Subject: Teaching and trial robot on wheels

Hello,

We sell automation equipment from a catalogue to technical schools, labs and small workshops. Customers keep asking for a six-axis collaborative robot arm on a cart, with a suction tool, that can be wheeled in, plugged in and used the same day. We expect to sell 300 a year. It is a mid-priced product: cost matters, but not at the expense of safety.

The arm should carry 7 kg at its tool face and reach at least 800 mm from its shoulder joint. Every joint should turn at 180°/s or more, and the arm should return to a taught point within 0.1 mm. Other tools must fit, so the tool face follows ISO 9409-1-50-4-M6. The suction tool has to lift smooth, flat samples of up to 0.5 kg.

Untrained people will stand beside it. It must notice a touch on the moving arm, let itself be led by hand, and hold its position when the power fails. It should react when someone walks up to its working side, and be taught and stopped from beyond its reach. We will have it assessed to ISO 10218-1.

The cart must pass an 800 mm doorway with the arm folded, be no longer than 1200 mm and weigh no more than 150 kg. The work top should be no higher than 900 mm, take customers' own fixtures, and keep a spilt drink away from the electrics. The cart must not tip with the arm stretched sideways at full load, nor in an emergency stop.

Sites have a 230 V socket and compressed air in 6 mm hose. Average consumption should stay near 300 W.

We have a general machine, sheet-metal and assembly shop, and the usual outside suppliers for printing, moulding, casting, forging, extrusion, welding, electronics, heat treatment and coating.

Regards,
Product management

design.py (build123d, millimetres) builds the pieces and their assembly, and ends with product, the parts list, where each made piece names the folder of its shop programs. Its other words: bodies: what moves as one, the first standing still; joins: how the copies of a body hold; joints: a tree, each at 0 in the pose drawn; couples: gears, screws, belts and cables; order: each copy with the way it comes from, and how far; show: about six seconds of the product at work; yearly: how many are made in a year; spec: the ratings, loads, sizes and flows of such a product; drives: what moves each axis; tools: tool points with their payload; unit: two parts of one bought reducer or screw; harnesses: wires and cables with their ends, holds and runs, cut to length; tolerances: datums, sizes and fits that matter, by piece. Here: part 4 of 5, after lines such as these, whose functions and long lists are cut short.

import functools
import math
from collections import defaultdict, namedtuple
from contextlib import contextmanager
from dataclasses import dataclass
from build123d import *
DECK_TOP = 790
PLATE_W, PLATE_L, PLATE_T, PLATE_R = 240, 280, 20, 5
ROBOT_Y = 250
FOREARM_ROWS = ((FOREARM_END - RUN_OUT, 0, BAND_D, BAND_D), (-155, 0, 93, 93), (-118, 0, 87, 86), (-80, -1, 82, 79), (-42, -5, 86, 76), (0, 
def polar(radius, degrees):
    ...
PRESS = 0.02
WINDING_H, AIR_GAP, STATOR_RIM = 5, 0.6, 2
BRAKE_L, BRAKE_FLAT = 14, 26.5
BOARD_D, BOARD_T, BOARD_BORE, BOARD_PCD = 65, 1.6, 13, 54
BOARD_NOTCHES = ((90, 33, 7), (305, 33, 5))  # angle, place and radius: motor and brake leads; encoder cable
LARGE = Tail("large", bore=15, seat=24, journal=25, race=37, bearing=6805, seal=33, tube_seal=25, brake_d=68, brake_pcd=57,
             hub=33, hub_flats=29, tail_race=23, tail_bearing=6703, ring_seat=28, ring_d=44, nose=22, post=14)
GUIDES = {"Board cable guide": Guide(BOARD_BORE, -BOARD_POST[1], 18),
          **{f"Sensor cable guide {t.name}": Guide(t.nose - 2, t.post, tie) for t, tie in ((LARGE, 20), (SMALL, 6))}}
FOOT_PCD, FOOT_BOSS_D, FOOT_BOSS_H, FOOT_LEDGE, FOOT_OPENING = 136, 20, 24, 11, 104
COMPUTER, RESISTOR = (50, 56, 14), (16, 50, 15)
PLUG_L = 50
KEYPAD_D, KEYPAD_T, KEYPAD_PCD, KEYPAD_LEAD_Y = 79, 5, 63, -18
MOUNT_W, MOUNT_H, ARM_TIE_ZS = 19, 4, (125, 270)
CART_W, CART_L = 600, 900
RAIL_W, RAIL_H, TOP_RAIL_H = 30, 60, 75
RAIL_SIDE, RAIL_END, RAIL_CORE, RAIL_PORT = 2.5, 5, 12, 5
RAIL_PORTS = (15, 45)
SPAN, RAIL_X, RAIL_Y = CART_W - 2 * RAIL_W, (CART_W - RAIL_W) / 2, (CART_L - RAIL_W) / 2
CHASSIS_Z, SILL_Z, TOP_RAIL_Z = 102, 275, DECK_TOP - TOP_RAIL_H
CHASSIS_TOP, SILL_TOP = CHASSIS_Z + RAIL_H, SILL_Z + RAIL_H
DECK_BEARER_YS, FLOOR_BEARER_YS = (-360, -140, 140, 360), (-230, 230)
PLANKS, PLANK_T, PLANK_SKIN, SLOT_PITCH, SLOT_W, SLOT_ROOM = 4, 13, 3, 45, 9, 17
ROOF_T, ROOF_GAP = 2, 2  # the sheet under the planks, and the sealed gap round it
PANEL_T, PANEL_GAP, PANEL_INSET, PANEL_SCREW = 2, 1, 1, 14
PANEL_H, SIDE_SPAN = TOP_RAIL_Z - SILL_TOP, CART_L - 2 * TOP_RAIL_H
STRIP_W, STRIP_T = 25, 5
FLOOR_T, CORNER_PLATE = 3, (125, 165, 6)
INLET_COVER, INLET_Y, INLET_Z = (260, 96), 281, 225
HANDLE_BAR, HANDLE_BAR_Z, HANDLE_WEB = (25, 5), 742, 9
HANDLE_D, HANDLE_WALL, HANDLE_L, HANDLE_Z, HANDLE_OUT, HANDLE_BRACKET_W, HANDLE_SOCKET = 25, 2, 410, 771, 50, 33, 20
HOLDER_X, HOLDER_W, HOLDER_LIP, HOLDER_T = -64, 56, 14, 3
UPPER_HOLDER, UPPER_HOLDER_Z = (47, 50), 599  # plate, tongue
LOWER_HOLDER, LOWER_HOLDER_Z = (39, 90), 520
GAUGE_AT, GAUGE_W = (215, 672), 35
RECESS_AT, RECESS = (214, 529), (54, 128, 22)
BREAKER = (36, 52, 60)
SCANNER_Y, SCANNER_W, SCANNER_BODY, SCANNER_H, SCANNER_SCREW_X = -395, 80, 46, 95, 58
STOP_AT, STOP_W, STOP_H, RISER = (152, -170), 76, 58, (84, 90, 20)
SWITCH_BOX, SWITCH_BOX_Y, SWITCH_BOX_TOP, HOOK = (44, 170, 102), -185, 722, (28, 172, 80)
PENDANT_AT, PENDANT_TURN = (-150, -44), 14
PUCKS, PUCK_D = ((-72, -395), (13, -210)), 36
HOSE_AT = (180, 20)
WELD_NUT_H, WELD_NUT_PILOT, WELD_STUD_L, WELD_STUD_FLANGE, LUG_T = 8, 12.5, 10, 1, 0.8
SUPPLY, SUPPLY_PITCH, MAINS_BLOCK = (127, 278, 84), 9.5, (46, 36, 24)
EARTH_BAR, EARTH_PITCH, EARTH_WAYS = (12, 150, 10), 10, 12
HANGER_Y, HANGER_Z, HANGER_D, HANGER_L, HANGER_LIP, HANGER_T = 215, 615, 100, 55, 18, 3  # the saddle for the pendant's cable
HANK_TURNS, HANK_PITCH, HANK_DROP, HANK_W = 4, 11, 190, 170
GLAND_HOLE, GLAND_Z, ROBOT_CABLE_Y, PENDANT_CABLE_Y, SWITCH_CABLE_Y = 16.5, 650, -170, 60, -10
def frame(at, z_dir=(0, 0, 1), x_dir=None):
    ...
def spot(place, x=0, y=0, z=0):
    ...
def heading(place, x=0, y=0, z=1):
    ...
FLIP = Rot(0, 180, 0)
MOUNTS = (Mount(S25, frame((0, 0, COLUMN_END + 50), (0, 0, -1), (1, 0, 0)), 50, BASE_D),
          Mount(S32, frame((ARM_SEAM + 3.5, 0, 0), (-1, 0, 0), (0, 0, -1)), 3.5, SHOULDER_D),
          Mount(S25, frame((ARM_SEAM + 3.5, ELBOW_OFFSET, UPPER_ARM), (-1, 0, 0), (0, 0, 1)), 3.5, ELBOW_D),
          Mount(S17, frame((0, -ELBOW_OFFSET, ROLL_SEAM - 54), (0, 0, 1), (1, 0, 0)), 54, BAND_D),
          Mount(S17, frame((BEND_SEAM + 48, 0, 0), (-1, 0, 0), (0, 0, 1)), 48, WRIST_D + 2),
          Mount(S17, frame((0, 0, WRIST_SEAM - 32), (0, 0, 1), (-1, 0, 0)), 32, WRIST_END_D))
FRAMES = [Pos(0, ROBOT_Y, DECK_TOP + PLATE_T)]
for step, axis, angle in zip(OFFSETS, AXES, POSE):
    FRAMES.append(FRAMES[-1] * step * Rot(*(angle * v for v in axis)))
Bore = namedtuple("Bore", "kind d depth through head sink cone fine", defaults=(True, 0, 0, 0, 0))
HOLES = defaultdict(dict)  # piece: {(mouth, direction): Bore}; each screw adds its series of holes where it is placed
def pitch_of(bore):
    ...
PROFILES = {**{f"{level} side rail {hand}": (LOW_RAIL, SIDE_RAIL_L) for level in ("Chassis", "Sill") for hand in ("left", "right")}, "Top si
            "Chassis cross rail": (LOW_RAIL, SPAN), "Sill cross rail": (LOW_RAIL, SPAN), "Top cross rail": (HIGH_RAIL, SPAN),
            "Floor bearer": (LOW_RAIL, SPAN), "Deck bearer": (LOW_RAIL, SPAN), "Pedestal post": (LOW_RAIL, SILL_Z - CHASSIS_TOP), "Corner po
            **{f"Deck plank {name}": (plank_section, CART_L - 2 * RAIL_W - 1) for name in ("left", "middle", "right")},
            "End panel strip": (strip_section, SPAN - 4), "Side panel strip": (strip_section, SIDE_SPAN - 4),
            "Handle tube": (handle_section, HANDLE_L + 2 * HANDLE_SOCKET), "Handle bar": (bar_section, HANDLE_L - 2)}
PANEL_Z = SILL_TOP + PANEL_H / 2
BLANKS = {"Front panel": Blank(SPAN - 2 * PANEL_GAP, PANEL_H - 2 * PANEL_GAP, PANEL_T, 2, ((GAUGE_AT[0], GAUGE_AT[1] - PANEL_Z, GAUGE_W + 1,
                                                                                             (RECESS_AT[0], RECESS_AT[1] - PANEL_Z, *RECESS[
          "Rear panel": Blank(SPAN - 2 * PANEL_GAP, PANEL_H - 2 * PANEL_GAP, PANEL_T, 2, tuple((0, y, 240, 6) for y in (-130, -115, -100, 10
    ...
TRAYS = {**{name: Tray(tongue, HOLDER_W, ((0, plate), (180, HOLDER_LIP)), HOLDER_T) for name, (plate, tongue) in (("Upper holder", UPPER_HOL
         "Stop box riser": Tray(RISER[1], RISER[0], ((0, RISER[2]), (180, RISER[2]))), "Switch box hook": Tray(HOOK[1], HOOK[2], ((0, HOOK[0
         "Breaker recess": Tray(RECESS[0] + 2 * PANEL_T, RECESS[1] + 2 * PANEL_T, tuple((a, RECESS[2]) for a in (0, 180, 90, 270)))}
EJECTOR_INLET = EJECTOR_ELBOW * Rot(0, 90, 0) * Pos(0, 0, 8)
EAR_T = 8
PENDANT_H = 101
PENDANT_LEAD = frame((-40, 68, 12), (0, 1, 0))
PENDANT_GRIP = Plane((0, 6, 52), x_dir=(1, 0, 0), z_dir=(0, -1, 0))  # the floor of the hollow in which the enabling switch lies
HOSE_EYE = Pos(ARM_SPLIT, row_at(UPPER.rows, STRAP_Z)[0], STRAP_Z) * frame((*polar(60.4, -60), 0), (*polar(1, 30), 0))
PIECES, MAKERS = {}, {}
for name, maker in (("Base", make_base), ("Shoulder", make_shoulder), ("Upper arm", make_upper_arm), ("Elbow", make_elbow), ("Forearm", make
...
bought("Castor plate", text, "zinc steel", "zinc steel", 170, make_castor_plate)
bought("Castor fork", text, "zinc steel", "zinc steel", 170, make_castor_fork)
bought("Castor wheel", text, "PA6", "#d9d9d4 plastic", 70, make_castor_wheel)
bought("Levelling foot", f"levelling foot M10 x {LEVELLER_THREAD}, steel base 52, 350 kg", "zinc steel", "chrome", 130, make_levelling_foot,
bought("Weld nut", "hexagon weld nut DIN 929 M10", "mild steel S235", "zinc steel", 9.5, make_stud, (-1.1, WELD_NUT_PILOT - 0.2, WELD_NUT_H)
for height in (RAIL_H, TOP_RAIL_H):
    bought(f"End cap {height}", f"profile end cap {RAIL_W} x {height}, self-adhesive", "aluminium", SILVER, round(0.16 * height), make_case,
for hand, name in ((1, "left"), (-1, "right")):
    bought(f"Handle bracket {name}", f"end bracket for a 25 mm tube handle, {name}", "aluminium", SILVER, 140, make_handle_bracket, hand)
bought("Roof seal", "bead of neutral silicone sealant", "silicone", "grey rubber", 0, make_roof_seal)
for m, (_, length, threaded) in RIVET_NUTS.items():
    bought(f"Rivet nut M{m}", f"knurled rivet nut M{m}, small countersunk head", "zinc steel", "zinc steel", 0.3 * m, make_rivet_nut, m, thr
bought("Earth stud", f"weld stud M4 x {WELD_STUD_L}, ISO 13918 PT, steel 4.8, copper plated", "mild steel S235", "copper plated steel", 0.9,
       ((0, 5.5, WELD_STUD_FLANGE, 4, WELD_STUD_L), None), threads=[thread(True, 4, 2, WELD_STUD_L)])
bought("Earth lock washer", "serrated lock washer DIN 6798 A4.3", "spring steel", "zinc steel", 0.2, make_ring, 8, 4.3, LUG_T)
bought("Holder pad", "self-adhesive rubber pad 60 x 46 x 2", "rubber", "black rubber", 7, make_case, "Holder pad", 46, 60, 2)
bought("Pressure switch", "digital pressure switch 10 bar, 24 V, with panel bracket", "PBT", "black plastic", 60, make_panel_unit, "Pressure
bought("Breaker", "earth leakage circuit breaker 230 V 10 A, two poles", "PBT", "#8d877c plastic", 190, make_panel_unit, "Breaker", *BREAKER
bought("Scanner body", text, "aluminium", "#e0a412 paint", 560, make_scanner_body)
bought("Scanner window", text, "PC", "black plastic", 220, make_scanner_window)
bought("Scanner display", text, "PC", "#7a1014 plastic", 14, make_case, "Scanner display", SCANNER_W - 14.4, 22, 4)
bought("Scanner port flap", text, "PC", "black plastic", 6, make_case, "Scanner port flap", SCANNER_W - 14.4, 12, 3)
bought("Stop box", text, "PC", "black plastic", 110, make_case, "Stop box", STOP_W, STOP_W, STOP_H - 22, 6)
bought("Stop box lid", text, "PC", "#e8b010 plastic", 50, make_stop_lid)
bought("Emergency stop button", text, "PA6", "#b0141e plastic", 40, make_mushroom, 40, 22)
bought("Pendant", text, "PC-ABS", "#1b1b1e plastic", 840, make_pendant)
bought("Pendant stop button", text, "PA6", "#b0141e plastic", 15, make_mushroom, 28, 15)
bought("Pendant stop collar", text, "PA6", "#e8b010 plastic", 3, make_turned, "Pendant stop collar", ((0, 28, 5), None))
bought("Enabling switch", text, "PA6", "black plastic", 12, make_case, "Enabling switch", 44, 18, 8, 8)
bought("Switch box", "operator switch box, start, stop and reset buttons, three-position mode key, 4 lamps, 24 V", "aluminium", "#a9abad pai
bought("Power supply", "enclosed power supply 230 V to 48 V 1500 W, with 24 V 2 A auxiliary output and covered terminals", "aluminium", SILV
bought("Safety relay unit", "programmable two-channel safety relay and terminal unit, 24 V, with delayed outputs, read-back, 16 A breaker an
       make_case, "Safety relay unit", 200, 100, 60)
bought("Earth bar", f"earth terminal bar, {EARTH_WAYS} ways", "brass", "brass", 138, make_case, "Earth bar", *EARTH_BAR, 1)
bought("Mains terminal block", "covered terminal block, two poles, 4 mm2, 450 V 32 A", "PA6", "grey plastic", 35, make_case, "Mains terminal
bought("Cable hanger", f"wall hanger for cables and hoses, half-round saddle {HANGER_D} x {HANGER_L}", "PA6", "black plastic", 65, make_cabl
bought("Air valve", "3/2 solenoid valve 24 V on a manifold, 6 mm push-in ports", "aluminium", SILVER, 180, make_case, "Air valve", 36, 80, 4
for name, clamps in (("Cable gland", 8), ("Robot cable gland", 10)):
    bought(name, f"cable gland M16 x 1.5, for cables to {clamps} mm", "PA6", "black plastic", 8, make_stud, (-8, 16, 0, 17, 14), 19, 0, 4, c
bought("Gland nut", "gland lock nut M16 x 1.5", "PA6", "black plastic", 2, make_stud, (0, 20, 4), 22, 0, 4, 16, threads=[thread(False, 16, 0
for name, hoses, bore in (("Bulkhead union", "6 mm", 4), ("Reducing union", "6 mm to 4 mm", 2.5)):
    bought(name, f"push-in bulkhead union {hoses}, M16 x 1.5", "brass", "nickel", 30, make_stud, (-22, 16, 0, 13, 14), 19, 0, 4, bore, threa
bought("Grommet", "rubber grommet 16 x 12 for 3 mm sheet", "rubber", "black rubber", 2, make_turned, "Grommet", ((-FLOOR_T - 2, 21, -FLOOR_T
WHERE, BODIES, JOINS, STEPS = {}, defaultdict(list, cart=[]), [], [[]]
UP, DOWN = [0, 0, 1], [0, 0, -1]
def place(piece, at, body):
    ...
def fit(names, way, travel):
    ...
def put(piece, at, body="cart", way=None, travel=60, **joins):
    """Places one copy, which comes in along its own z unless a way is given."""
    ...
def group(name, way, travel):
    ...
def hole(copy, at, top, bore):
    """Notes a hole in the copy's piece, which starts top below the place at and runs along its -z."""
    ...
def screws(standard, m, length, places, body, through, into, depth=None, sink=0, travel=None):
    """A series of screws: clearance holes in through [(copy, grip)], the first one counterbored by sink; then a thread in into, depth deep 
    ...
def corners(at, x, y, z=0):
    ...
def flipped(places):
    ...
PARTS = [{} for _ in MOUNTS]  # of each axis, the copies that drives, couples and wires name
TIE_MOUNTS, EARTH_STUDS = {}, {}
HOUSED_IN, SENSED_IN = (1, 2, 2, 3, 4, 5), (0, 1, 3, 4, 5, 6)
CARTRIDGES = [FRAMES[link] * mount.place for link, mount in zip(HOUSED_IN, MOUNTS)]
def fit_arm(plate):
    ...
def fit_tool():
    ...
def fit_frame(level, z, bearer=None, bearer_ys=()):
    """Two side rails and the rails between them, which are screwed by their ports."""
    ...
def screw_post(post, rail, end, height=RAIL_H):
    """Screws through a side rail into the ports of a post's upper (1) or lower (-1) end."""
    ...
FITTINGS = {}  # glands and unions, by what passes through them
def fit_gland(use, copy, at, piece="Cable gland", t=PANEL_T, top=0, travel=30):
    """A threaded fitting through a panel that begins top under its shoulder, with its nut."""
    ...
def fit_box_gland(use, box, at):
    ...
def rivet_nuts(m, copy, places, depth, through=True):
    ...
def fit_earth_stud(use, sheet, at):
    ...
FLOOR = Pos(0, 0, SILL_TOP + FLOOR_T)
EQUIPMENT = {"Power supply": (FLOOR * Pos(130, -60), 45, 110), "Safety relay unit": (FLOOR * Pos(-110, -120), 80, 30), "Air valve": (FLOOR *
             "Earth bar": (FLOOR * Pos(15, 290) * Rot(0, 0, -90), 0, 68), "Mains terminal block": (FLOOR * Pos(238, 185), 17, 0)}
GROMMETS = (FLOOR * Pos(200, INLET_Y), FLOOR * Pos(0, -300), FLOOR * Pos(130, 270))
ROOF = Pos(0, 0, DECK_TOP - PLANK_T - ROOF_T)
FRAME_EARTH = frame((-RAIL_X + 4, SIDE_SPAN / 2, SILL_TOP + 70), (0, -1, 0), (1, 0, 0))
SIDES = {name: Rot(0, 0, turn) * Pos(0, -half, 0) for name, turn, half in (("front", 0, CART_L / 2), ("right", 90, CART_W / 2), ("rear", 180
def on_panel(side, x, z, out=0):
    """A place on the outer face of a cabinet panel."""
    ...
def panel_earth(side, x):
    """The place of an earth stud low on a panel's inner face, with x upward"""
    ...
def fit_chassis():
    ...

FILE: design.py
def fit_front_panel():
    with group("front panel", [0, -1, 0], 150):
        panel = put("Front panel", on_panel("front", 0, PANEL_Z, -PANEL_T))
        recess = put("Breaker recess", on_panel("front", *RECESS_AT, -PANEL_T - RECESS[2]), way=[0, 1, 0], weld=panel)
        fit_earth_stud("panel", panel, on_panel("front", 130, RECESS_AT[1] + 16, -PANEL_T) * FLIP)
        breaker = put("Breaker", WHERE[recess], way=[0, 1, 0])
        screws("ISO7380", 4, 10, corners(WHERE[recess], 0, 35, PANEL_T), "cart", [(recess, PANEL_T)], breaker, EAR_T)
        gauge = put("Pressure switch", on_panel("front", *GAUGE_AT, -PANEL_T), way=[0, 1, 0])
        screws("ISO7380", 4, 10, corners(WHERE[gauge], 25, 0, PANEL_T), "cart", [(panel, PANEL_T)], gauge, EAR_T)
        for piece, z, way, spots in (("Upper holder", UPPER_HOLDER_Z + UPPER_HOLDER[0], -1, ((-20, 17), (20, 17), (0, 38))),
                                     ("Lower holder", LOWER_HOLDER_Z - LOWER_HOLDER[0], 1, ((-20, 26), (20, 26)))):
            nuts = [on_panel("front", HOLDER_X + x, z + way * rise) for x, rise in spots]
            rivet_nuts(4, panel, nuts, PANEL_T)
            holder = put(piece, on_panel("front", HOLDER_X, z) * frame((0, 0, TRAYS[piece].length / 2), (0, way, 0), (0, 0, -1)), way=[0, -1, 0])
            screws("ISO7380", 4, 12, [at * Pos(0, 0, HOLDER_T) for at in nuts], "cart", [(holder, HOLDER_T)], None)
        put("Holder pad", SIDES["front"] * Pos(HOLDER_X, -48, LOWER_HOLDER_Z - LOWER_HOLDER[0] + HOLDER_T), glue=holder)
    return panel

def fit_cabinet(pedestals):
    with group("sill", UP, 40):
        sill_sides, sill_rails = fit_frame("Sill", SILL_Z, "Floor bearer", FLOOR_BEARER_YS)
        posts = [[put("Corner post", frame((x * RAIL_X, y * SIDE_SPAN / 2, PANEL_Z), (0, y, 0), (0, 0, 1)), way=UP) for y in (-1, 1)] for x in (-1, 1)]
        for side, row in zip(sill_sides, posts):
            for post in row:
                screw_post(post, side, -1)
        EARTH_STUDS["frame"], = screws("ISO7380", 4, 8, [FRAME_EARTH * Pos(0, 0, LUG_T)], "cart", [(None, LUG_T)], posts[0][1], RAIL_END)
    for side, row in zip(sill_sides, pedestals):
        for post in row:
            screw_post(post, side, 1)
    with group("floor", UP, 420):
        floor = put("Cabinet floor", FLOOR * Pos(0, 0, -FLOOR_T))
        for piece, (at, x, y) in EQUIPMENT.items():
            screws("ISO7380", 4, 12 if PIECES[piece]["material"] == "PA6" else 8, flipped(corners(at, x, y, -FLOOR_T)), "cart", [(floor, FLOOR_T)], put(piece, at))
        for at in GROMMETS:
            hole(floor, at, 0, Bore("drill", 16, FLOOR_T))
            put("Grommet", at, snap=floor)
        TIE_MOUNTS["mains"] = [put("Tie mount", FLOOR * Pos(254, y), glue=floor) for y in (70, -60, -190)]
        TIE_MOUNTS["earth"] = [put("Tie mount", FLOOR * Pos(30, y), glue=floor) for y in (-190, 180)]
        fit_earth_stud("floor", floor, FLOOR * Pos(-10, 380) * Rot(0, 0, -90))
    for y in FLOOR_BEARER_YS:
        screws("ISO7380", 5, 8, corners(FLOOR * Pos(0, y), 230, 0), "cart", [(floor, FLOOR_T)], sill_rails[y], RAIL_END)
    with group("top frame", UP, 40):
        top_sides, top_rails = fit_frame("Top", TOP_RAIL_Z, "Deck bearer", DECK_BEARER_YS)
    for side, row in zip(top_sides, posts):
        for post in row:
            screw_post(post, side, 1, TOP_RAIL_H)
    strips = defaultdict(list)
    for z, turn, sides, rails in ((SILL_TOP, Pos(), sill_sides, sill_rails), (TOP_RAIL_Z, FLIP, top_sides, top_rails)):
        for name, rail in zip(SIDES, (rails[-RAIL_Y], sides[1], rails[RAIL_Y], sides[0])):
            piece, inset = "End panel strip" if name in ("front", "rear") else "Side panel strip", PANEL_INSET + PANEL_T
            strips[name].append(put(piece, SIDES[name] * Pos(0, inset, z) * turn, way=heading(SIDES[name], 0, -1, 0)))
            screws("ISO7380", 5, 10, corners(WHERE[strips[name][-1]] * Pos(0, RAIL_W / 2 - inset, STRIP_T), PROFILES[piece][1] / 2 - 90, 0), "cart", [(strips[name][-1], STRIP_T)], rail, RAIL_END)
    return top_sides, top_rails, strips


def screw_panel(panel, strips):
    x = BLANKS[panel.rpartition("-")[0]].width / 2 - PANEL_SCREW
    for y, strip in zip((-1, 1), strips):
        screws("ISO7380", 5, 8, [WHERE[panel] * Pos(u, y * (PANEL_H / 2 - PANEL_SCREW), PANEL_T) for u in (-x, 0, x)], "cart", [(panel, PANEL_T)], strip, STRIP_T)


STOP_BOX = Pos(*STOP_AT, DECK_TOP + RISER[2])
PENDANT = Pos(*PENDANT_AT, DECK_TOP) * Rot(0, 0, -PENDANT_TURN)
HANGER = on_panel("left", -HANGER_Y, HANGER_Z)
AIR_INLET = on_panel("rear", -225, SILL_TOP + 90)


def fit_cart():
    sides, rails, strips = fit_cabinet(fit_chassis())
    screw_panel(fit_front_panel(), strips["front"])
    with group("roof", UP, 60):
        roof = put("Cabinet roof", ROOF)
        fit_earth_stud("roof", roof, ROOF * Pos(70, 310) * FLIP)
    bead = place("Roof seal", ROOF, "cart")
    STEPS[-1].append({"put": [bead], "in_place": "poured"})
    JOINS.append([bead, roof, "glue"])
    pitch, planks = SPAN / PLANKS, []
    for x in ((k + 0.5) * pitch - SPAN / 2 for k in range(PLANKS)):
        planks.append(put(f"Deck plank {'left' if x < -pitch else 'middle' if x < pitch else 'right'}", Pos(x, 0, DECK_TOP - PLANK_T / 2) * Rot(0, 0, 90)))
        for y in DECK_BEARER_YS[::3]:
            screws("ISO4762", 5, 10, [Pos(x, y, DECK_TOP - PLANK_T + PLANK_SKIN)], "cart", [(planks[-1], PLANK_SKIN), (roof, ROOF_T)], rails[y], RAIL_END)
    hole(planks[-1], Pos(*HOSE_AT, DECK_TOP), 0, Bore("drill", GLAND_HOLE, PLANK_T))
    fit_gland("deck air", roof, Pos(*HOSE_AT, DECK_TOP), "Reducing union", ROOF_T, PLANK_T, 120)
    with group("robot", UP, 60):
        plate = put("Robot plate", Pos(0, ROBOT_Y, DECK_TOP))
        for at in corners(FRAMES[0], FOOT_PCD / 2, 0):
            hole(plate, at, 0, Bore("ream", 6 - PRESS, 5, False))
            put("Dowel", at * Pos(0, 0, -5), press=plate)
        fit_arm(plate)
    for x, plank in ((-2 * SLOT_PITCH, planks[1]), (2 * SLOT_PITCH, planks[2])):
        for y in DECK_BEARER_YS[2:]:
            screws("ISO4762", 8, 50, [Pos(x, y, DECK_TOP + PLATE_T - 8.5)], "cart", [(plate, PLATE_T - 8.5), (plank, PLANK_T), (roof, ROOF_T)], rails[y], RAIL_H - RAIL_PORTS[1] + RAIL_CORE / 2, 8.5)
    fit_tool()
    put("Arm plug", WHERE["Foot socket-1"] * Pos(0, 0, 4), travel=30)
    strap = place("Hose strap", FRAMES[2], "upper arm")
    STEPS[-1].append({"put": [strap], "in_place": "tied"})
    put("Hose clamp", FRAMES[2] * HOSE_EYE * Pos(0, 0, -12), "upper arm", heading(FRAMES[2], *polar(1, -60), 0), 30, tie=strap)
    JOINS.append([strap, "Upper arm-1", "tie"])
    z, x, _, depth = FOREARM_ROWS[3]
    TIE_MOUNTS["hose"] = put("Tie mount", FRAMES[4] * frame((x, -depth / 2, z), (0, -1, 0.07), (0, 0.07, 1)), "forearm", travel=20, glue="Forearm-1")
    front = frame((0, -CART_L / 2, HANDLE_Z), (0, -1, 0), (1, 0, 0))
    feet = [[front * Pos(x * (HANDLE_L + HANDLE_BRACKET_W) / 2, TOP_RAIL_Z + v - HANDLE_Z) for v in (9.5, 33)] for x in (-1, 1)]
    rivet_nuts(5, rails[-RAIL_Y], feet[0] + feet[1], 12, through=False)
    with group("handle", [0, -1, 0], 40):
        tube = put("Handle tube", front * Pos(0, 0, HANDLE_OUT))
        brackets = [put(f"Handle bracket {name}", front * Pos(x * (HANDLE_L + HANDLE_BRACKET_W) / 2, 0), way=[x, 0, 0], glue=tube) for x, name in ((-1, "left"), (1, "right"))]
    for bracket, nuts in zip(brackets, feet):
        screws("ISO7380", 5, 16, [at * Pos(0, 0, 5) for at in nuts], "cart", [(bracket, 5)], None, travel=80)
    put("Handle bar", front * Pos(0, HANDLE_BAR_Z - HANDLE_Z, HANDLE_BAR[1] / 2), travel=25, glue=rails[-RAIL_Y])
    for v in RAIL_PORTS:
        hole(rails[-RAIL_Y], front * Pos(SPAN / 2 - 5, TOP_RAIL_Z + v - HANDLE_Z), 0, Bore("drill", 7, 4, False))
    with group("switch box", [1, 0, 0], 60):
        hook = put("Switch box hook", frame((CART_W / 2 + 2 * PANEL_T, SWITCH_BOX_Y, DECK_TOP + PANEL_T - HOOK[1] / 2), (-1, 0, 0), (0, 0, 1)))
        box = put("Switch box", frame((CART_W / 2 + 2 * PANEL_T, SWITCH_BOX_Y, SWITCH_BOX_TOP - SWITCH_BOX[2] / 2), (1, 0, 0), (0, 1, 0)))
        screws("ISO7380", 4, 8, corners(WHERE[hook] * Pos(-50, 0, PANEL_T), 0, 25), "cart", [(hook, PANEL_T)], box)
        fit_box_gland("switch box in", box, frame((-55, -SWITCH_BOX[2] / 2, 20), (0, -1, 0)))
        fit_box_gland("switch box out", box, frame((SWITCH_BOX[1] / 2, 20, 30), (1, 0, 0)))
    hook_steps = [STEPS[-1].pop(), STEPS[-1].pop()][::-1]
    with group("stop box", UP, 40):
        riser = put("Stop box riser", STOP_BOX * Rot(0, 0, 90) * FLIP)
        unit = fit([place(piece, STOP_BOX * Pos(0, 0, z), "cart") for piece, z in (("Stop box", 0), ("Stop box lid", STOP_H - 22), ("Emergency stop button", STOP_H + 6))], UP, 30)
        screws("ISO7380", 4, 10, corners(WHERE[riser], 0, 25, PANEL_T), "cart", [(riser, PANEL_T)], unit[0])
        fit_box_gland("stop box", unit[0], frame((-14, -STOP_W / 2, 20), (0, -1, 0)))
    pendant = fit([place("Pendant", PENDANT, "cart"), place("Enabling switch", PENDANT * Location(PENDANT_GRIP), "cart"),
                   *(place(f"Pendant stop {part}", PENDANT * Pos(52, -4, PENDANT_H + z), "cart") for part, z in (("collar", 0), ("button", 5)))], UP, 20)
    JOINS.extend([copy, plank, "rests"] for copy, under in ((riser, planks[2:]), (pendant[0], planks[:2])) for plank in under)
    for at, plank in zip(PUCKS, planks[1:]):
        put("Sample puck", Pos(*at, DECK_TOP), travel=20, rests=plank)
    with group("right panel", [1, 0, 0], 60):
        panel = put("Side panel right", on_panel("right", 0, PANEL_Z, -PANEL_T))
        fit_earth_stud("right", panel, panel_earth("right", 340))
        fit_gland("switches", panel, on_panel("right", SWITCH_CABLE_Y, GLAND_Z))
    screw_panel(panel, strips["right"])
    STEPS[-1].extend(hook_steps)  # the switch box hangs in front of the right panel
    screws("ISO7380", 5, 8, corners(Pos(RAIL_X, SWITCH_BOX_Y, DECK_TOP + PANEL_T), 0, 25), "cart", [(hook, PANEL_T)], sides[1], RAIL_END)
    with group("left panel", [-1, 0, 0], 60):
        panel = put("Side panel left", on_panel("left", 0, PANEL_Z, -PANEL_T))
        fit_earth_stud("left", panel, panel_earth("left", -270))
        fit_gland("robot", panel, on_panel("left", -ROBOT_CABLE_Y, GLAND_Z), "Robot cable gland")
        fit_gland("pendant", panel, on_panel("left", -PENDANT_CABLE_Y, GLAND_Z))
        nuts = corners(HANGER * Pos(0, 25), 25, 0)
        rivet_nuts(4, panel, nuts, PANEL_T)
        screws("ISO7380", 4, 12, [at * Pos(0, 0, HANGER_T) for at in nuts], "cart", [(put("Cable hanger", HANGER), HANGER_T)], None, travel=80)
    screw_panel(panel, strips["left"])
    with group("rear panel", [0, 1, 0], 60):
        panel = put("Rear panel", on_panel("rear", 0, PANEL_Z, -PANEL_T))
        fit_earth_stud("rear", panel, panel_earth("rear", -20))
        fit_gland("air", panel, AIR_INLET, "Bulkhead union")
    screw_panel(panel, strips["rear"])


fit_cart()
for name, entry in PIECES.items():
    tapped = [{"male": False, "d": b.d, "pitch": pitch_of(b), "from": list(at), "to": [p + b.depth * v for p, v in zip(at, way)]} for (at, way), b in HOLES[name].items() if b.kind == "tap"]
    if tapped and ("bought" in entry or any(b.fine for b in HOLES[name].values())):
        entry["threads"] = tapped


def copies(piece):
    shape = MAKERS[piece]()
    return [at * shape for name, at in WHERE.items() if name.rpartition("-")[0] == piece]


# ---------------------------------------------------------------- wiring
# 230 V 10 A: cord, terminal block, breaker, power supply. The cord's earth has its own way on the earth bar; from there a lead goes to the supply, to each sheet, to the frame
# and, through the robot cable, to the arm.
# 48 V 1500 W: power supply, the relay unit's 16 A breaker, robot cable, power board. These lines and CAN go on from drive to drive, sleeved in the bores:
#   +48V, 15 A and twice that for seconds, precharged and switched, for the bridges; each wrist drive fuses it again at 5 A. Above 53 V a chopper feeds two braking resistors.
#   LOGIC, 2 A, always on, for the computer, the drives' controllers and the tool board.
#   SAFE_A, 2 A, through one force-guided relay, feeds every gate driver and brake. SAFE_B, through the other, lets each drive switch them on.
#   Without either there is no torque, and the brakes hold. Either relay also opens the main switch, which no short in the arm can hold on.
# 5 V 1 A: made on each drive board, for its encoder reader (J5) and its gauge bridge (J6). The same board drives the motor (J3) and releases the brake (J4).
# 24 V 1 A: made on the tool board, for the tool socket. The same board reads the keypad and ends the CAN bus.
# 24 V 2 A: power supply to relay unit, where its 0V joins GND; for pendant, switch box, scanner, air valve and pressure switch. The computer works them over Ethernet.
# Both stop buttons, the enabling switch and the scanner reach the relay unit in two channels. On GUARD_A and GUARD_B it has the drives slow the arm to a monitored standstill.
# After a stop button, or if the arm doesn't stand in time, STOP_A and STOP_B drop the two relays, which CHECK reads back. Nothing feeds a brake past them.
# To free the arm by hand, the mode key is turned to RECOVER, which holds the main switch open, one axis is chosen on the pendant, and the enabling switch is held.
# That drive alone shorts its windings and opens its brake, so the axis gives way at about 5 degrees a second under full load.
HARNESSES = []
FREE_LENGTHS = {**{f"Axis {n} {lead}": (length,) for n in range(1, 7) for lead, length in (("motor", 85), ("brake", 52), ("encoders", 36))},
                "Axis 1 bore": (42, 179, 42, 38, 38, 50, 57), "Axis 2 bore": (42, 182, 48, 38, 38, 110, 118), "Axis 3 bore": (42, 175, 42, 38, 38, 118, 122),
                "Axis 4 bore": (42, 145, 28, 40, 38, 115, 105, 110), "Axis 5 bore": (42, 145, 28, 40, 38, 95, 100), "Axis 6 bore": (42, 145, 28, 13, 45),
                "Upper arm": (148, 120, 115, 140, 130), "Tool board supply": (27,), "Keypad": (115,),
                "Computer": (72,), "Braking resistor 1": (76,), "Braking resistor 2": (76,), "Foot inlet": (84, 68, 70), "Foot network": (66,), "Mains cord": (1990, 205, 125, 165),
                **{f"Earth to {name}": (length,) for name, length in (("left panel", 370), ("right panel", 370), ("rear panel", 370), ("frame", 305), ("relay unit", 520),
                                                                      ("floor", 115), ("roof", 480), ("inlet cover", 420))}, "Earth to supply and front panel": (150, 150, 378, 315, 435),
                "Mains to breaker": (100, 132, 132, 260), "Mains to supply": (275,), "Supply to relay unit": (350,), "Robot cable": (340, 820), "Pendant cable": (375, 4600), "Stop box cable": (626,), "Switch box cable": (555, 130),
                "Scanner cable": (535,), "Pressure switch cable": (520,), "Valve cable": (480,), "Air inlet hose": (375,), "Pressure switch hose": (645,), "Deck hose": (410,),
                "Coiled hose": (505, 470, 450)}  # the coils stretch to five times these lengths, at which they hang


def harness(name, after, ends, runs, holds=None, **conductors):
    """Runs list their ends, holds and points, and may finish with a dict of more words. Each stretch takes the next of the harness's free lengths."""
    lengths, laid = iter(FREE_LENGTHS.get(name, ())), []
    for run in runs:
        *stations, words = run if isinstance(run[-1], dict) else (*run, {})
        via = [item for station in stations[:-1] for item in ([station, next(lengths, 0)] if isinstance(station, str) else [station])]
        laid.append({"via": via + stations[-1:], **words})
    HARNESSES.append({"name": name, **({"after": after} if after else {}), "ends": ends, "holds": holds or {}, "runs": laid, **conductors})


def end(copy, by, at, out=(0, 0, 1), row=(1, 0, 0), **more):
    """A plug or lead on a copy, placed in that copy's own coordinates."""
    return {"on": copy, "by": by, "at": spot(WHERE[copy], *at), "out": heading(WHERE[copy], *out), "row": heading(WHERE[copy], *row), **more}


def way(at, *points):
    return [spot(at, *p) for p in points]


def wires(first, second, size, *rows):
    """Rows of net, pin, pin, colour and amps."""
    return [[net, f"{first}.{a}", f"{second}.{b}", f"{size} {colour}", amps] for net, a, b, colour, amps in rows]


def in_turn(nets, colours, amps):
    return [(net, k, k, colour, amps) for k, (net, colour) in enumerate(zip(nets.split(), colours.split()), 1)]


def can_pair(first, second):
    return wires(first, second, "AWG26 PTFE flex twisted pair", ("CANH", 3, 3, "yellow", 0.05), ("CANL", 4, 4, "green", 0.05))


def bus_wires(first, second, size, amps, rail="+48V"):
    """Doubled supply and return between the power plugs; LOGIC, both stop lines and the CAN pair between the signal plugs."""
    signals = f"{first} signals", f"{second} signals"
    return (wires(first, second, size + " PTFE flex", *in_turn(f"{rail} GND {rail} GND", "red black red black", amps))
            + wires(*signals, "AWG24 PTFE flex", ("LOGIC", 1, 1, "brown", 1), ("SAFE_A", 5, 5, "violet", 1.3), ("SAFE_B", 6, 6, "pink", 0.01)) + can_pair(*signals))


COLOURS = "white brown green yellow grey pink blue red black violet orange white brown green yellow"
ETHERNET = "TX+ TX- RX+ RX-"
STOP_LINES, GUARD_LINES = "STOP_A CHECK1 STOP_B CHECK2 RECOVER", "GUARD_A GUARD_B TEACH"
BUS_AMPS = (5, 4, 1.5, 1, 0.6)  # in each of the doubled wires through the bores of axes 1 to 5
# From the tie on each torque sensor to the next board, in the frame of the link that holds the sensor.
BUS_WAYS = (((-5, 2, 58), (-14, 3, 56), (-23, 3, 59)),
            ((-43, 0, -8), (-41, 0, -33), (-31, 0, -58), (-23, 0, -73)),
            ((-37, -3, 7), (-35, -25, 32), (-25, -46, 56), (-22, -50, 68)),
            ((0, 3, -150), (22, 0, -115), (27, 0, -55), (33, 0, -38), (48, 0, -37), (64, 0, -36), (71, 0, -29)),
            ((45, 3, -6), (39, 0, -25), (38, 0, -50), (31, 0, -61)))


def bus_plugs(name, board, power, signals, **more):
    """The bus's two plugs at one end of a harness. Each passes the bore that it is threaded through, so a harness comes out whole."""
    return {name: {"board": board, "ref": power, "keyed": "by its length", **more}, f"{name} signals": {"board": board, "ref": signals, "keyed": "by its length", **more}}


def guide_tie(guide, **more):
    return {"tie": guide, "at": spot(WHERE[guide], z=GUIDES[guide.rpartition("-")[0]].tie), "along": heading(WHERE[guide]), **more}


def wire_joint(k):
    s, at, parts, axis = MOUNTS[k].size, CARTRIDGES[k], PARTS[k], f"Axis {k + 1}"
    board, fitted, joined = WHERE[parts["board"]], parts["board screw"], parts["hub screw"]

    def socket(ref, **more):
        return {"board": parts["board"], "ref": ref, **more}
    harness(axis + " motor", fitted, {"motor": end(parts["stator"], "lead", (0, s.leads, s.stack_end - WINDING_H), (0, 0, -1)), "drive": socket("J3", fitted_in_place=True)},
            [["motor", spot(at, 0, s.leads, s.back - 2), *way(board, (-1, 30.5, 0), (0, 32, 18), (0, 26, 26)), "drive"]],
            wires=wires("motor", "drive", "AWG16 PTFE" if s.tail is LARGE else "AWG20 PTFE", *in_turn("U V W", "red white black", round(s.amps, 1))))
    harness(axis + " brake", fitted, {"brake": end(parts["brake"], "lead", (-9, 24.5, -BRAKE_L) if s.tail is LARGE else (-6, 20.5, -BRAKE_L), (0, 0, -1)), "drive": socket("J4")},
            [["brake", *way(board, (5.5, 28, -6), (3.8, 30.5, 1), (5, 30, 11), (9.5, 26, 17)), "drive"]], wires=wires("brake", "drive", "AWG26 PTFE", *in_turn("SAFE_A BRAKE", "red blue", 0.2)))
    harness(axis + " encoders", fitted, {"reader": end(parts["reader"], "lead", (*polar(30.6, 180 - BOARD_NOTCHES[1][0]), -BOARD_T), (0, 0, -1), (*polar(1, -35), 0)), "drive": socket("J5")},
            [["reader", *way(board, (18, -25.5, 10), (14.5, -21, 17)), "drive"]], wires=wires("reader", "drive", "AWG28 PTFE", *in_turn("+5V GND SCK MISO CS_MOTOR CS_OUTPUT", COLOURS, 0.1)))
    ends = {"torque": socket("J6", fitted_in_place=k == 5), "gauges": end(parts["gauges"], "JST SH 4", (0, -s.hub / 2 - 0.7, s.face + 3), (0, 1, 0), after=joined)}
    holds = {"board": guide_tie(parts["board guide"]), "sensor": guide_tie(parts["sensor guide"], after=joined)}
    tie = s.face + GUIDES[f"Sensor cable guide {s.tail.name}"].tie
    runs = [["torque", *way(board, (-17, -14, 16), (-6, -6, 26)), "board"], ["board", *way(at, (0, 0, s.tube_end), (0, 0, s.output)), "sensor", {"cover": "white sleeve"}],  # of PTFE
            ["sensor", *way(at, (0, -4, tie + 4), (0, 9 - s.hub / 2, s.face + 4.5)), "gauges"]]
    leads = (wires("torque", "gauges", "AWG28 PTFE flex", *in_turn("+5V GND", "orange grey", 0.06))
             + wires("torque", "gauges", "AWG28 PTFE flex twisted pair", ("TQ_A", 3, 3, "white", 0.01), ("TQ_B", 4, 4, "blue", 0.01)))
    if k < 5:
        onward = ("Power board-1", "J2", "J7") if k == 0 else (PARTS[0 if k == 1 else k + 1]["board"], "J2", "J8")
        ends.update(**bus_plugs("drive", parts["board"], "J1", "J7"), **bus_plugs("next", *onward))
        if k in (1, 2):  # plugged into the buried board on the bench, and threaded through the bore once the joint is closed
            fitted = PARTS[0 if k == 1 else k + 1]["board screw"]
            ends["drive"]["after"] = ends["drive signals"]["after"] = ends["torque"]["after"] = holds["board"]["after"] = joined
        runs += [["drive", *way(board, (-17, -5, 27), (-6, -2, 27)), "board"], ["drive signals", *way(board, (-19, 5, 19), (-6, 3, 26)), "board"]]
        last, points = "sensor", way(FRAMES[SENSED_IN[k]], *BUS_WAYS[k])
        if k == 3:
            mount = TIE_MOUNTS["forearm"]
            holds["wall"] = {"tie": mount, "at": spot(WHERE[mount], z=MOUNT_H + 2), "along": heading(WHERE[mount], 0, 1, 0), "after": "@forearm"}
            runs.append(["sensor", *points[:2], "wall"])
            last, points = "wall", points[2:]
            ends["next"]["after"] = ends["next signals"]["after"] = PARTS[4]["hub screw"]
        runs += [[last, *points, plug] for plug in ("next", "next signals")]
        leads += bus_wires("drive", "next", "AWG18" if k < 3 else "AWG22", BUS_AMPS[k], "+48V" if k < 2 else "+48V>INLET")
    else:
        ends.update(signals={"board": "Tool board-1", "ref": "J2", "after": "Tool board-1", "fitted_in_place": True}, port=end("Tool socket-1", "lead", (0, 0, -9), (0, 0, -1)))
        fitted = joined
        runs += [["signals", "board"], ["sensor", *way(at, (5, 3, s.face + 11), (16, 0, s.face + 6)), "port"]]
        leads += wires("signals", "port", "AWG28 PTFE flex", *in_turn("TOOL GND IN1 IN2 OUT1 OUT2", COLOURS, 0.5))
        leads += wires("signals", "port", "AWG28 PTFE flex twisted pair", ("RS485A", 7, 7, "blue", 0.05), ("RS485B", 8, 8, "red", 0.05))
    harness(axis + " bore", fitted, ends, runs, holds, wires=leads)


def wire_arm():
    for k in range(len(MOUNTS)):
        wire_joint(k)
    ties = {f"tie {n}": {"tie": mount, "at": spot(WHERE[mount], z=MOUNT_H + 2.6), "along": heading(FRAMES[2])} for n, mount in enumerate(TIE_MOUNTS["upper arm"], 1)}
    ends = {**bus_plugs("shoulder", PARTS[1]["board"], "J2", "J8"), **bus_plugs("elbow", PARTS[2]["board"], "J2", "J8")}
    runs = [[*ties], ["shoulder", *way(FRAMES[2], (151, -4, 31), (140, -2, 52), (123, 0, 85)), "tie 1"], ["shoulder signals", *way(FRAMES[2], (143, 5, 31), (137, 3, 52), (123, 0, 85)), "tie 1"],
            ["tie 2", *way(FRAMES[2], (124, 12, 320), (140, 40, 355), (151, 51, 370)), "elbow"], ["tie 2", *way(FRAMES[2], (124, 12, 320), (137, 34, 355), (141, 42, 370)), "elbow signals"]]
    harness("Upper arm", PARTS[2]["hub screw"], ends, runs, ties, wires=bus_wires("shoulder", "elbow", "AWG18", 2.5))
    tool = "Tool board-1"
    harness("Tool board supply", tool, {"drive": {"board": PARTS[5]["board"], "ref": "J7", "keyed": "by its length"}, "board": {"board": tool, "ref": "J1"}}, [["drive", "board"]],
            wires=wires("drive", "board", "AWG24 PTFE flex", *in_turn("LOGIC GND", "brown black", 0.6)) + can_pair("drive", "board"))
    harness("Keypad", tool, {"keys": end("Keypad-1", "lead", (0, KEYPAD_LEAD_Y, 0), (0, 0, -1)), "board": {"board": tool, "ref": "J3"}},
            [["board", *way(WHERE[tool], (16, 2, 5), (8, -16, 6), (-12, -14, 6), (-18, 6, 6)), "keys"]], wires=wires("keys", "board", "AWG28 PTFE", *in_turn("KEY1 KEY2 KEY3 KEY4 GND", COLOURS, 0.01)))

def wire_foot():
    foot, power, computer = FRAMES[0], "Power board-1", "Computer module-1"
    width, length, height = COMPUTER
    harness("Computer", power, {"board": {"board": power, "ref": "J3"}, "computer": end(computer, "JST PH 5", (0, length / 2, height / 2 + 2), (0, 1, 0))},
            [["board", *way(foot, (0, 41, 47), (0, 50, 41), (0, 53, 28), (0, 45, 16)), "computer"]],
            wires=wires("board", "computer", "AWG24 PTFE", ("LOGIC", 1, 1, "brown", 0.25), ("GND", 2, 2, "black", 0.25), ("PERMIT", 5, 5, "violet", 0.06))
            + wires("board", "computer", "AWG26 PTFE twisted pair", ("CANH", 3, 3, "yellow", 0.05), ("CANL", 4, 4, "green", 0.05)))
    for n, side in ((1, -1), (2, 1)):
        harness(f"Braking resistor {n}", power, {"board": {"board": power, "ref": f"J{n + 3}"}, "resistor": end(f"Braking resistor-{n}", "lead", (2 * side, RESISTOR[1] / 2, 10), (0, 1, 0))},
                [["board", *way(foot, *((side * x, y, z) for x, y, z in ((18, 38, 55), (22, 46, 46), (26, 47, 29), (36, 38, 17)))), "resistor"]],
                wires=wires("board", "resistor", "AWG18 PTFE", *in_turn("+48V DUMP", "white white", 2.7)))
    inlets = {name: end(copy, "lead", (0, 0, -8), (0, 0, -1)) for name, copy in (("inlet", "Foot socket-1"), ("network", "Network socket-1"))}
    ports = [end(computer, f"JST GH {pins}", (x, -length / 2, height / 2 + 2), (0, -1, 0)) for pins, x in ((7, -16), (4, 6))]

    def from_inlet(to, first, nets):
        return wires("inlet", to, "AWG26 PTFE", *((net, first + a, b, colour, amps) for net, a, b, colour, amps in in_turn(nets, COLOURS, 0.03)))
    harness("Foot inlet", PARTS[0]["hub screw"], {"inlet": inlets["inlet"], "board": {"board": power, "ref": "J1"}, "stop": {"board": power, "ref": "J6"}, "computer": ports[0]},
            [["inlet", *way(foot, (-2, -54, 26), (0, -51, 42), (0, -46, 60), (0, -34, 68)), "board"], ["inlet", *way(foot, (6, -55, 25), (13, -50, 38), (16, -39, 47)), "stop"],
             ["inlet", *way(foot, (-14, -56, 18), (-28, -50, 16), (-22, -40, 15)), "computer", {"cover": "twisted"}]],
            wires=wires("inlet", "board", "AWG14 PTFE", *in_turn("SUPPLY GND", "red black", 12)) + from_inlet("stop", 3, STOP_LINES) + from_inlet("computer", 8, f"{GUARD_LINES} {ETHERNET}"))
    harness("Foot network", PARTS[0]["hub screw"], {"inlet": inlets["network"], "computer": ports[1]},
            [["inlet", *way(foot, (24, -52, 19), (28, -42, 18), (14, -44, 15)), "computer", {"cover": "twisted"}]], wires=wires("inlet", "computer", "AWG26 PTFE", *in_turn(ETHERNET, COLOURS, 0.02)))


def core_list(cores):
    return [[net, str(a), str(b), colour, amps] for net, a, b, colour, amps in cores]


def cable(name, after, first, second, run, kind, d, cores=(), holds=None, **words):
    """A harness of one cable or hose."""
    listed = {"cores": core_list(cores)} if cores else {}
    harness(name, after, {"a": first, "b": second}, [["a", *(p if isinstance(p, str) else list(p) for p in run), "b", words]], holds,
            cables=[{"kind": kind, "d": d, "from": "a", "to": "b", **listed}])


def gland(use):
    return {"gland": {"by": FITTINGS[use], "at": spot(WHERE[FITTINGS[use]], z=4), "along": heading(WHERE[FITTINGS[use]])}}


def through_gland(box, use):
    return {**end(FITTINGS[use], "mould", (0, 0, 14)), "on": box, "drawn": FITTINGS[use]}


def floor_ties(use, d):
    return {f"tie {n}": {"tie": mount, "at": spot(WHERE[mount], z=MOUNT_H + d / 2 + 0.2), "along": [0, 1, 0]} for n, mount in enumerate(TIE_MOUNTS[use], 1)}


def supply(side, x=0):
    return end("Power supply-1", "ferrule", (x, side * (SUPPLY[1] / 2 - 11), SUPPLY[2]), pitch=SUPPLY_PITCH)


def earth_way(n):
    return end("Earth bar-1", "ferrule", (0, EARTH_PITCH * (n - (EARTH_WAYS + 1) / 2), EARTH_BAR[2]))


def wire_earth():
    """Each sheet has a lead of its own, so that none loses its earth when another is taken off."""
    def lug(use, x=1, z=WELD_STUD_FLANGE):
        return end(EARTH_STUDS[use], "ring M4", (0, 0, z), (x, 0, 0), (0, 0, 1))

    def earth(first, second):
        return wires(first, second, "2.5 mm2 600 V", ("PE", 1, 1, "green-yellow", 0))
    for n, name, after, far, run in ((1, "left panel", "@left panel", lug("left"), [(-90, 285, 430), (-250, 272, 450)]),
                                     (2, "frame", "@floor", lug("frame", z=-LUG_T), [(-70, 320, 415), (-200, 365, 408)]),
                                     (3, "relay unit", "@floor", end("Safety relay unit-1", "ferrule", (45, 0, 60)), [(-25, 240, 430), (-55, -50, 470)]),
                                     (4, "floor", "@floor", lug("floor"), [(-10, 305, 378), (-10, 335, 350)]),
                                     (7, "rear panel", "@left panel", lug("rear"), [(20, 320, 450), (20, 410, 480)]),
                                     (8, "roof", "@roof", lug("roof"), [(22, 300, 560), (8, 309, 730)]),
                                     (9, "right panel", "@right panel", lug("right"), [(90, 310, 430), (250, 338, 450)]),
                                     (10, "inlet cover", "@floor", lug("inlet"), [(85, 282, 405), spot(GROMMETS[2], z=20), spot(GROMMETS[2], z=-25), (200, 275, 255), (270, 240, 262)])):
        harness(f"Earth to {name}", after, {"a": earth_way(n), "b": far}, [["a", *map(list, run), "b"]], wires=earth("a", "b"))
    harness("Earth to supply and front panel", "@front panel", {"way 5": earth_way(5), "way 6": earth_way(6), "panel": lug("panel", -1), "supply": supply(-1, SUPPLY_PITCH)},
            [["way 5", [4, 262, 385], [26, 215, 348], "tie 2"], ["way 6", [16, 262, 385], [30, 215, 348], "tie 2"], ["tie 2", "tie 1"],
             ["tie 1", [45, -245, 365], [110, -250, 465], [135, -205, 480], "supply"], ["tie 1", [50, -280, 370], [165, -350, 520], [168, -420, 545], "panel"]],
            floor_ties("earth", 7), wires=earth("way 5", "panel") + earth("way 6", "supply"))


def wire_mains():
    """The cord's jacket ends inside the cabinet. Its earth core is the longest, so it would be the last to pull out."""
    def breaker(y):
        return end("Breaker-1", "ferrule", (0, y, -BREAKER[2]), (0, 0, -1), pitch=BREAKER[0] / 2)

    def block(side):
        return end("Mains terminal block-1", "ferrule", (0, side * MAINS_BLOCK[1] / 2, 14), (0, side, 0), pitch=10)
    cores, closing = in_turn("L N PE", "brown blue green-yellow", 4), "@front panel"
    outside = [[680, 430, 5], [560, 330, 13], [540, 120, 5], [463, 30, 5], [385, 180, 5], [360, 440, 5], [480, 560, 5], [590, 480, 5], [520, 380, 14], [420, 310, 90], [375, 283, 200]]
    harness("Mains cord", "@floor", {"a": {"by": "open", "at": [840, 510, 4.2], "out": [-1, -0.3, 0]}, "strip": {"by": "strip", "at": spot(GROMMETS[0], z=20), "along": UP},
                                     "block": block(1), "earth": earth_way(EARTH_WAYS)},
            [["a", *outside, "gland", [230, INLET_Y, 240], spot(GROMMETS[0], z=-20), "strip"], ["strip", [204, 277, 380], [220, 260, 380], [236, 232, 356], "block"],
             ["strip", [180, 287, 382], [130, 296, 380], [82, 293, 378], "earth"]], gland("mains"),
            cables=[{"kind": "3x1.5 mains flex", "d": 8, "from": "a", "to": "strip", "cores": core_list(cores)}],
            wires=wires("strip", "block", "1.5 mm2 600 V", *cores[:2]) + wires("strip", "earth", "1.5 mm2 600 V", ("PE", 3, 1, "green-yellow", 0)))
    cable("Mains to breaker", closing, block(-1), breaker(-16), [(252, 125, 349), "tie 1", "tie 2", "tie 3", (235, -290, 440)], "2x1.5 mains flex", 7.4, cores[:2], floor_ties("mains", 7.4))
    harness("Mains to supply", closing, {"breaker": breaker(16), "supply": supply(-1, -SUPPLY_PITCH / 2)}, [["breaker", [195, -290, 545], [135, -205, 500], "supply"]],
            wires=wires("breaker", "supply", "1.5 mm2 600 V", *cores[:2]))


def hank():
    """The turns in which the pendant's spare cable hangs over its saddle."""
    r, wide = HANGER_D / 2 + 4, HANK_W / 2
    turn = [(wide, -HANK_DROP), (0, -HANK_DROP - wide), (-wide, -HANK_DROP), *(polar(r, angle) for angle in (170, 130, 90, 50, 10))]
    points = (turn * (HANK_TURNS + 1))[:len(turn) * HANK_TURNS + 3]
    return [spot(HANGER, x, y, 4 + HANK_PITCH * k / len(turn)) for k, (x, y) in enumerate(points)]


def wire_cart():
    def relay(pins, x, y, pitch=3.81, **more):
        return end("Safety relay unit-1", f"pluggable {pitch} {pins}", (x, y, 60), keyed="coding pins", fitted_in_place=True, **more)

    def union(use, z):
        return end(FITTINGS[use], "fitting", (0, 0, z), (0, 0, z))

    def valve(y, by="fitting"):
        return end("Air valve-1", by, (0, y, 44))
    closing = "@front panel"
    harness("Supply to relay unit", closing, {"supply": supply(1), "relay": end("Safety relay unit-1", "ferrule", (75, 35, 60), pitch=9.5)},
            [["supply", [100, 40, 500], [0, -60, 490], "relay", {"cover": "ties"}]],
            wires=wires("supply", "relay", "6 mm2", *in_turn("SUPPLY GND", "red black", 12)) + wires("supply", "relay", "0.75 mm2", ("+24V", 3, 3, "orange", 2), ("0V", 4, 4, "blue", 2)))
    lying, side = DECK_TOP + 5.2, -CART_W / 2
    power = [("SUPPLY", 1, 1, "red 2.5 mm2", 12), ("GND", 2, 2, "black 2.5 mm2", 12), ("PE", 3, 3, "green-yellow 2.5 mm2", 0)]
    cable("Robot cable", "@left panel", relay(15, -58, -35, 5.08, amps=16), {**end("Arm plug-1", "M17 15", (0, 0, PLUG_L), amps=20), "on": "Foot socket-1", "drawn": "Arm plug-1"},
          [(-172, -158, 540), (-225, ROBOT_CABLE_Y, 640), "gland", (side - 45, -185, 690), (side - 30, -235, 770), (-275, -280, 808), (-215, -285, lying), (-150, -260, lying),
           (-80, -215, lying), (-42, -110, lying), (-12, 10, 802)], "3x2.5 + 12x0.25 hybrid cable, twisted pairs", 10,
          power + [(net, a + 3, b + 3, colour + " 0.25 mm2", amps) for net, a, b, colour, amps in in_turn(f"{STOP_LINES} {GUARD_LINES} {ETHERNET}", COLOURS, 0.03)], gland("robot"))
    cable("Pendant cable", "@left panel", relay(14, -68, 35), end("Pendant-1", "mould", spot(PENDANT_LEAD), heading(PENDANT_LEAD)),
          [(-185, -30, 540), (-230, PENDANT_CABLE_Y - 5, 640), "gland", (side - 65, PENDANT_CABLE_Y + 5, 605), (side - 25, 100, 510), *hank(), (side - 72, 305, 600), (side - 55, 265, 745),
           (-285, 200, 808), (-190, 130, lying)], "14x0.25 cable, twisted pairs", 7,
          in_turn("+24V 0V PENDANT_A1 PENDANT_A2 PENDANT_B1 PENDANT_B2 ENABLE_A1 ENABLE_A2 ENABLE_B1 ENABLE_B2 " + ETHERNET, COLOURS, 0.4), gland("pendant"))
    stop = "STOP_A1 STOP_A2 STOP_B1 STOP_B2"
    cable("Stop box cable", None, through_gland("Stop box-1", "stop box"), through_gland("Switch box-1", "switch box in"),
          [(144, -255, 812), (205, -295, 794), (265, -325, 806), (306, -350, 790), (314, -352, 690), (318, -335, 580), (322, -280, 542)], "4x0.5 grey cable", 6.5, in_turn(stop, COLOURS, 0.05))
    cable("Switch box cable", "@switch box", relay(14, 12, 35), through_gland("Switch box-1", "switch box out"), [(-60, -70, 540), (150, SWITCH_CABLE_Y - 10, 640), "gland", (345, -22, 660), (340, -60, 688)],
          "14x0.25 grey cable", 7, in_turn(stop + " +24V START HALT RESET MODE_A MODE_B LAMP1 LAMP2 LAMP3 LAMP4", COLOURS, 0.05), gland("switches"))
    cable("Scanner cable", "@floor", end("Scanner body-1", "mould", (20, SCANNER_W / 2, 16), (0, 1, 0)), relay(6, 20, -35),
          [(12, -312, 205), spot(GROMMETS[1], z=-25), spot(GROMMETS[1], z=25), (-25, -265, 470), (-72, -180, 480)], "6x0.25 cable", 6, in_turn("+24V 0V OSSD1 OSSD2 WARNING RESTART", COLOURS, 0.25))
    cable("Pressure switch cable", closing, end("Pressure switch-1", "mould", (0, 10, -30), (0, 0, -1)), relay(3, 70, -35), [(170, -320, 660), (10, -190, 540)],
          "3x0.25 cable", 4, in_turn("+24V 0V PRESSURE", "brown blue black", 0.04))
    cable("Valve cable", closing, valve(-32, "mould"), relay(2, 80, 0), [(190, 35, 490), (20, -90, 510)], "2x0.25 cable", 4, in_turn("VALVE 0V", "brown blue", 0.05))
    cable("Air inlet hose", closing, union("air", -22), valve(30), [(225, 300, 440), (225, 160, 450)], "blue PU hose 6x4", 6)
    cable("Pressure switch hose", closing, end("Pressure switch-1", "fitting", (0, -6, -30), (0, 0, -1)), valve(-12), [(225, -250, 650), (230, 20, 520)], "blue PU hose 6x4", 6)
    cable("Deck hose", FITTINGS["deck air"], valve(10), union("deck air", -22), [(205, 60, 570)], "blue PU hose 6x4", 6)
    eye = FRAMES[2] * HOSE_EYE
    cable("Coiled hose", None, union("deck air", 14), end("Vacuum ejector-1", "fitting", spot(EJECTOR_INLET), heading(EJECTOR_INLET), (0, 1, 0)),
          [(184, 70, 1000), (186, 130, 1170), (182, 150, 1250), "clamp", (108, 110, 1215), (104, 80, 1130), (94, 48, 1078), (84, 10, 1120), (70, -35, 1190), "forearm",
           (-59, -55, 1150), (-76, -60, 1086), (-105, -70, 1015), (-145, -85, 975), (-185, -110, 985)], "blue coiled PU hose 4x2.5", 4, (),
          {"clamp": {"by": "Hose clamp-1", "at": spot(eye), "along": heading(eye)},
           "forearm": {"tie": TIE_MOUNTS["hose"], "at": spot(WHERE[TIE_MOUNTS["hose"]], z=MOUNT_H + 6.2), "along": heading(FRAMES[4], 1, 0, 0)}},
          cover="blue conduit 8")


wire_arm()
wire_foot()
wire_mains()
wire_cart()
wire_earth()

if __name__ == "__main__":
    assembly = Compound(children=[
        *copies("Base"),  # Base
        *copies("Shoulder"),  # Shoulder
        *copies("Upper arm"),  # Upper arm
        *copies("Elbow"),  # Elbow
        *copies("Forearm"),  # Forearm
        *copies("Wrist"),  # Wrist
        *copies("Shoulder cover"),  # Shoulder cover
        *copies("Shoulder cover gasket"),  # Shoulder cover gasket
        *copies("Upper arm cover"),  # Upper arm cover
        *copies("Upper arm cover gasket"),  # Upper arm cover gasket
        *copies("Elbow cover"),  # Elbow cover
        *copies("Elbow cover gasket"),  # Elbow cover gasket
        *copies("Forearm cover"),  # Forearm cover
        *copies("Forearm cover gasket"),  # Forearm cover gasket
        *copies("Wrist cover"),  # Wrist cover
        *copies("Wrist cover gasket"),  # Wrist cover gasket
        *copies("Cover bracket"),  # Cover bracket
        *copies("Band"),  # Band
        *copies("Board cable guide"),  # Board cable guide
        *copies("Sensor cable guide large"),  # Sensor cable guide large
        *copies("Sensor cable guide small"),  # Sensor cable guide small
        *copies("Forearm coupling"),  # Forearm coupling
        *copies("End ring"),  # End ring
        *copies("Tool flange"),  # Tool flange
        *copies("Tool adapter"),  # Tool adapter
        *copies("Gear housing 32"),  # Gear housing 32
        *copies("Gear housing 25"),  # Gear housing 25
        *copies("Gear housing 17"),  # Gear housing 17
        *copies("Rear plate 32"),  # Rear plate 32
        *copies("Rear plate 25"),  # Rear plate 25
        *copies("Rear plate 17"),  # Rear plate 17
        *copies("Cable tube 32"),  # Cable tube 32
        *copies("Cable tube 25"),  # Cable tube 25
        *copies("Cable tube 17"),  # Cable tube 17
        *copies("Sample puck"),  # Sample puck
        *copies("Tool tube"),  # Tool tube
        *copies("Drive board"),  # Drive board
        *copies("Wrist drive board"),  # Wrist drive board
        *copies("Power board"),  # Power board
        *copies("Tool board"),  # Tool board
        *copies("Bottom plate"),  # Bottom plate
        *copies("Robot plate"),  # Robot plate
        *copies("Chassis side rail left"),  # Chassis side rail left
        *copies("Chassis side rail right"),  # Chassis side rail right
        *copies("Sill side rail left"),  # Sill side rail left
        *copies("Sill side rail right"),  # Sill side rail right
        *copies("Top side rail"),  # Top side rail
        *copies("Chassis cross rail"),  # Chassis cross rail
        *copies("Sill cross rail"),  # Sill cross rail
        *copies("Top cross rail"),  # Top cross rail
        *copies("Floor bearer"),  # Floor bearer
        *copies("Deck bearer"),  # Deck bearer
        *copies("Pedestal post"),  # Pedestal post
        *copies("Corner post"),  # Corner post
        *copies("Deck plank left"),  # Deck plank left
        *copies("Deck plank middle"),  # Deck plank middle
        *copies("Deck plank right"),  # Deck plank right
        *copies("End panel strip"),  # End panel strip
        *copies("Side panel strip"),  # Side panel strip
        *copies("Handle tube"),  # Handle tube
        *copies("Handle bar"),  # Handle bar
        *copies("Front panel"),  # Front panel
        *copies("Rear panel"),  # Rear panel
        *copies("Side panel left"),  # Side panel left
        *copies("Side panel right"),  # Side panel right
        *copies("Pedestal panel"),  # Pedestal panel
        *copies("Inlet cover"),  # Inlet cover
        *copies("Cabinet floor"),  # Cabinet floor
        *copies("Cabinet roof"),  # Cabinet roof
        *copies("Lower deck"),  # Lower deck
        *copies("Ballast plate"),  # Ballast plate
        *copies("Scanner plate"),  # Scanner plate
        *copies("Corner plate"),  # Corner plate
        *copies("Upper holder"),  # Upper holder
        *copies("Lower holder"),  # Lower holder
        *copies("Stop box riser"),  # Stop box riser
        *copies("Switch box hook"),  # Switch box hook
        *copies("Breaker recess"),  # Breaker recess
        *copies("Motor housing 32"),  # Motor housing 32
        *copies("Rotor shaft 32"),  # Rotor shaft 32
        *copies("Torque sensor 32"),  # Torque sensor 32
        *copies("Circular spline 32"),  # Circular spline 32
        *copies("Flexspline 32"),  # Flexspline 32
        *copies("Wave generator 32"),  # Wave generator 32
        *copies("Output bearing outer ring 32"),  # Output bearing outer ring 32
        *copies("Output bearing inner ring 32"),  # Output bearing inner ring 32
        *copies("Stator 32"),  # Stator 32
        *copies("Rotor 32"),  # Rotor 32
        *copies("Gauge bridge 32"),  # Gauge bridge 32
        *copies("Brake body large"),  # Brake body large
        *copies("Brake disc large"),  # Brake disc large
        *copies("Motor housing 25"),  # Motor housing 25
        *copies("Rotor shaft 25"),  # Rotor shaft 25
        *copies("Torque sensor 25"),  # Torque sensor 25
        *copies("Circular spline 25"),  # Circular spline 25
        *copies("Flexspline 25"),  # Flexspline 25
        *copies("Wave generator 25"),  # Wave generator 25
        *copies("Output bearing outer ring 25"),  # Output bearing outer ring 25
        *copies("Output bearing inner ring 25"),  # Output bearing inner ring 25
        *copies("Stator 25"),  # Stator 25
        *copies("Rotor 25"),  # Rotor 25
        *copies("Gauge bridge 25"),  # Gauge bridge 25
        *copies("Brake body medium"),  # Brake body medium
        *copies("Brake disc medium"),  # Brake disc medium
        *copies("Motor housing 17"),  # Motor housing 17
        *copies("Rotor shaft 17"),  # Rotor shaft 17
        *copies("Torque sensor 17"),  # Torque sensor 17
        *copies("Circular spline 17"),  # Circular spline 17
        *copies("Flexspline 17"),  # Flexspline 17
        *copies("Wave generator 17"),  # Wave generator 17
        *copies("Output bearing outer ring 17"),  # Output bearing outer ring 17
        *copies("Output bearing inner ring 17"),  # Output bearing inner ring 17
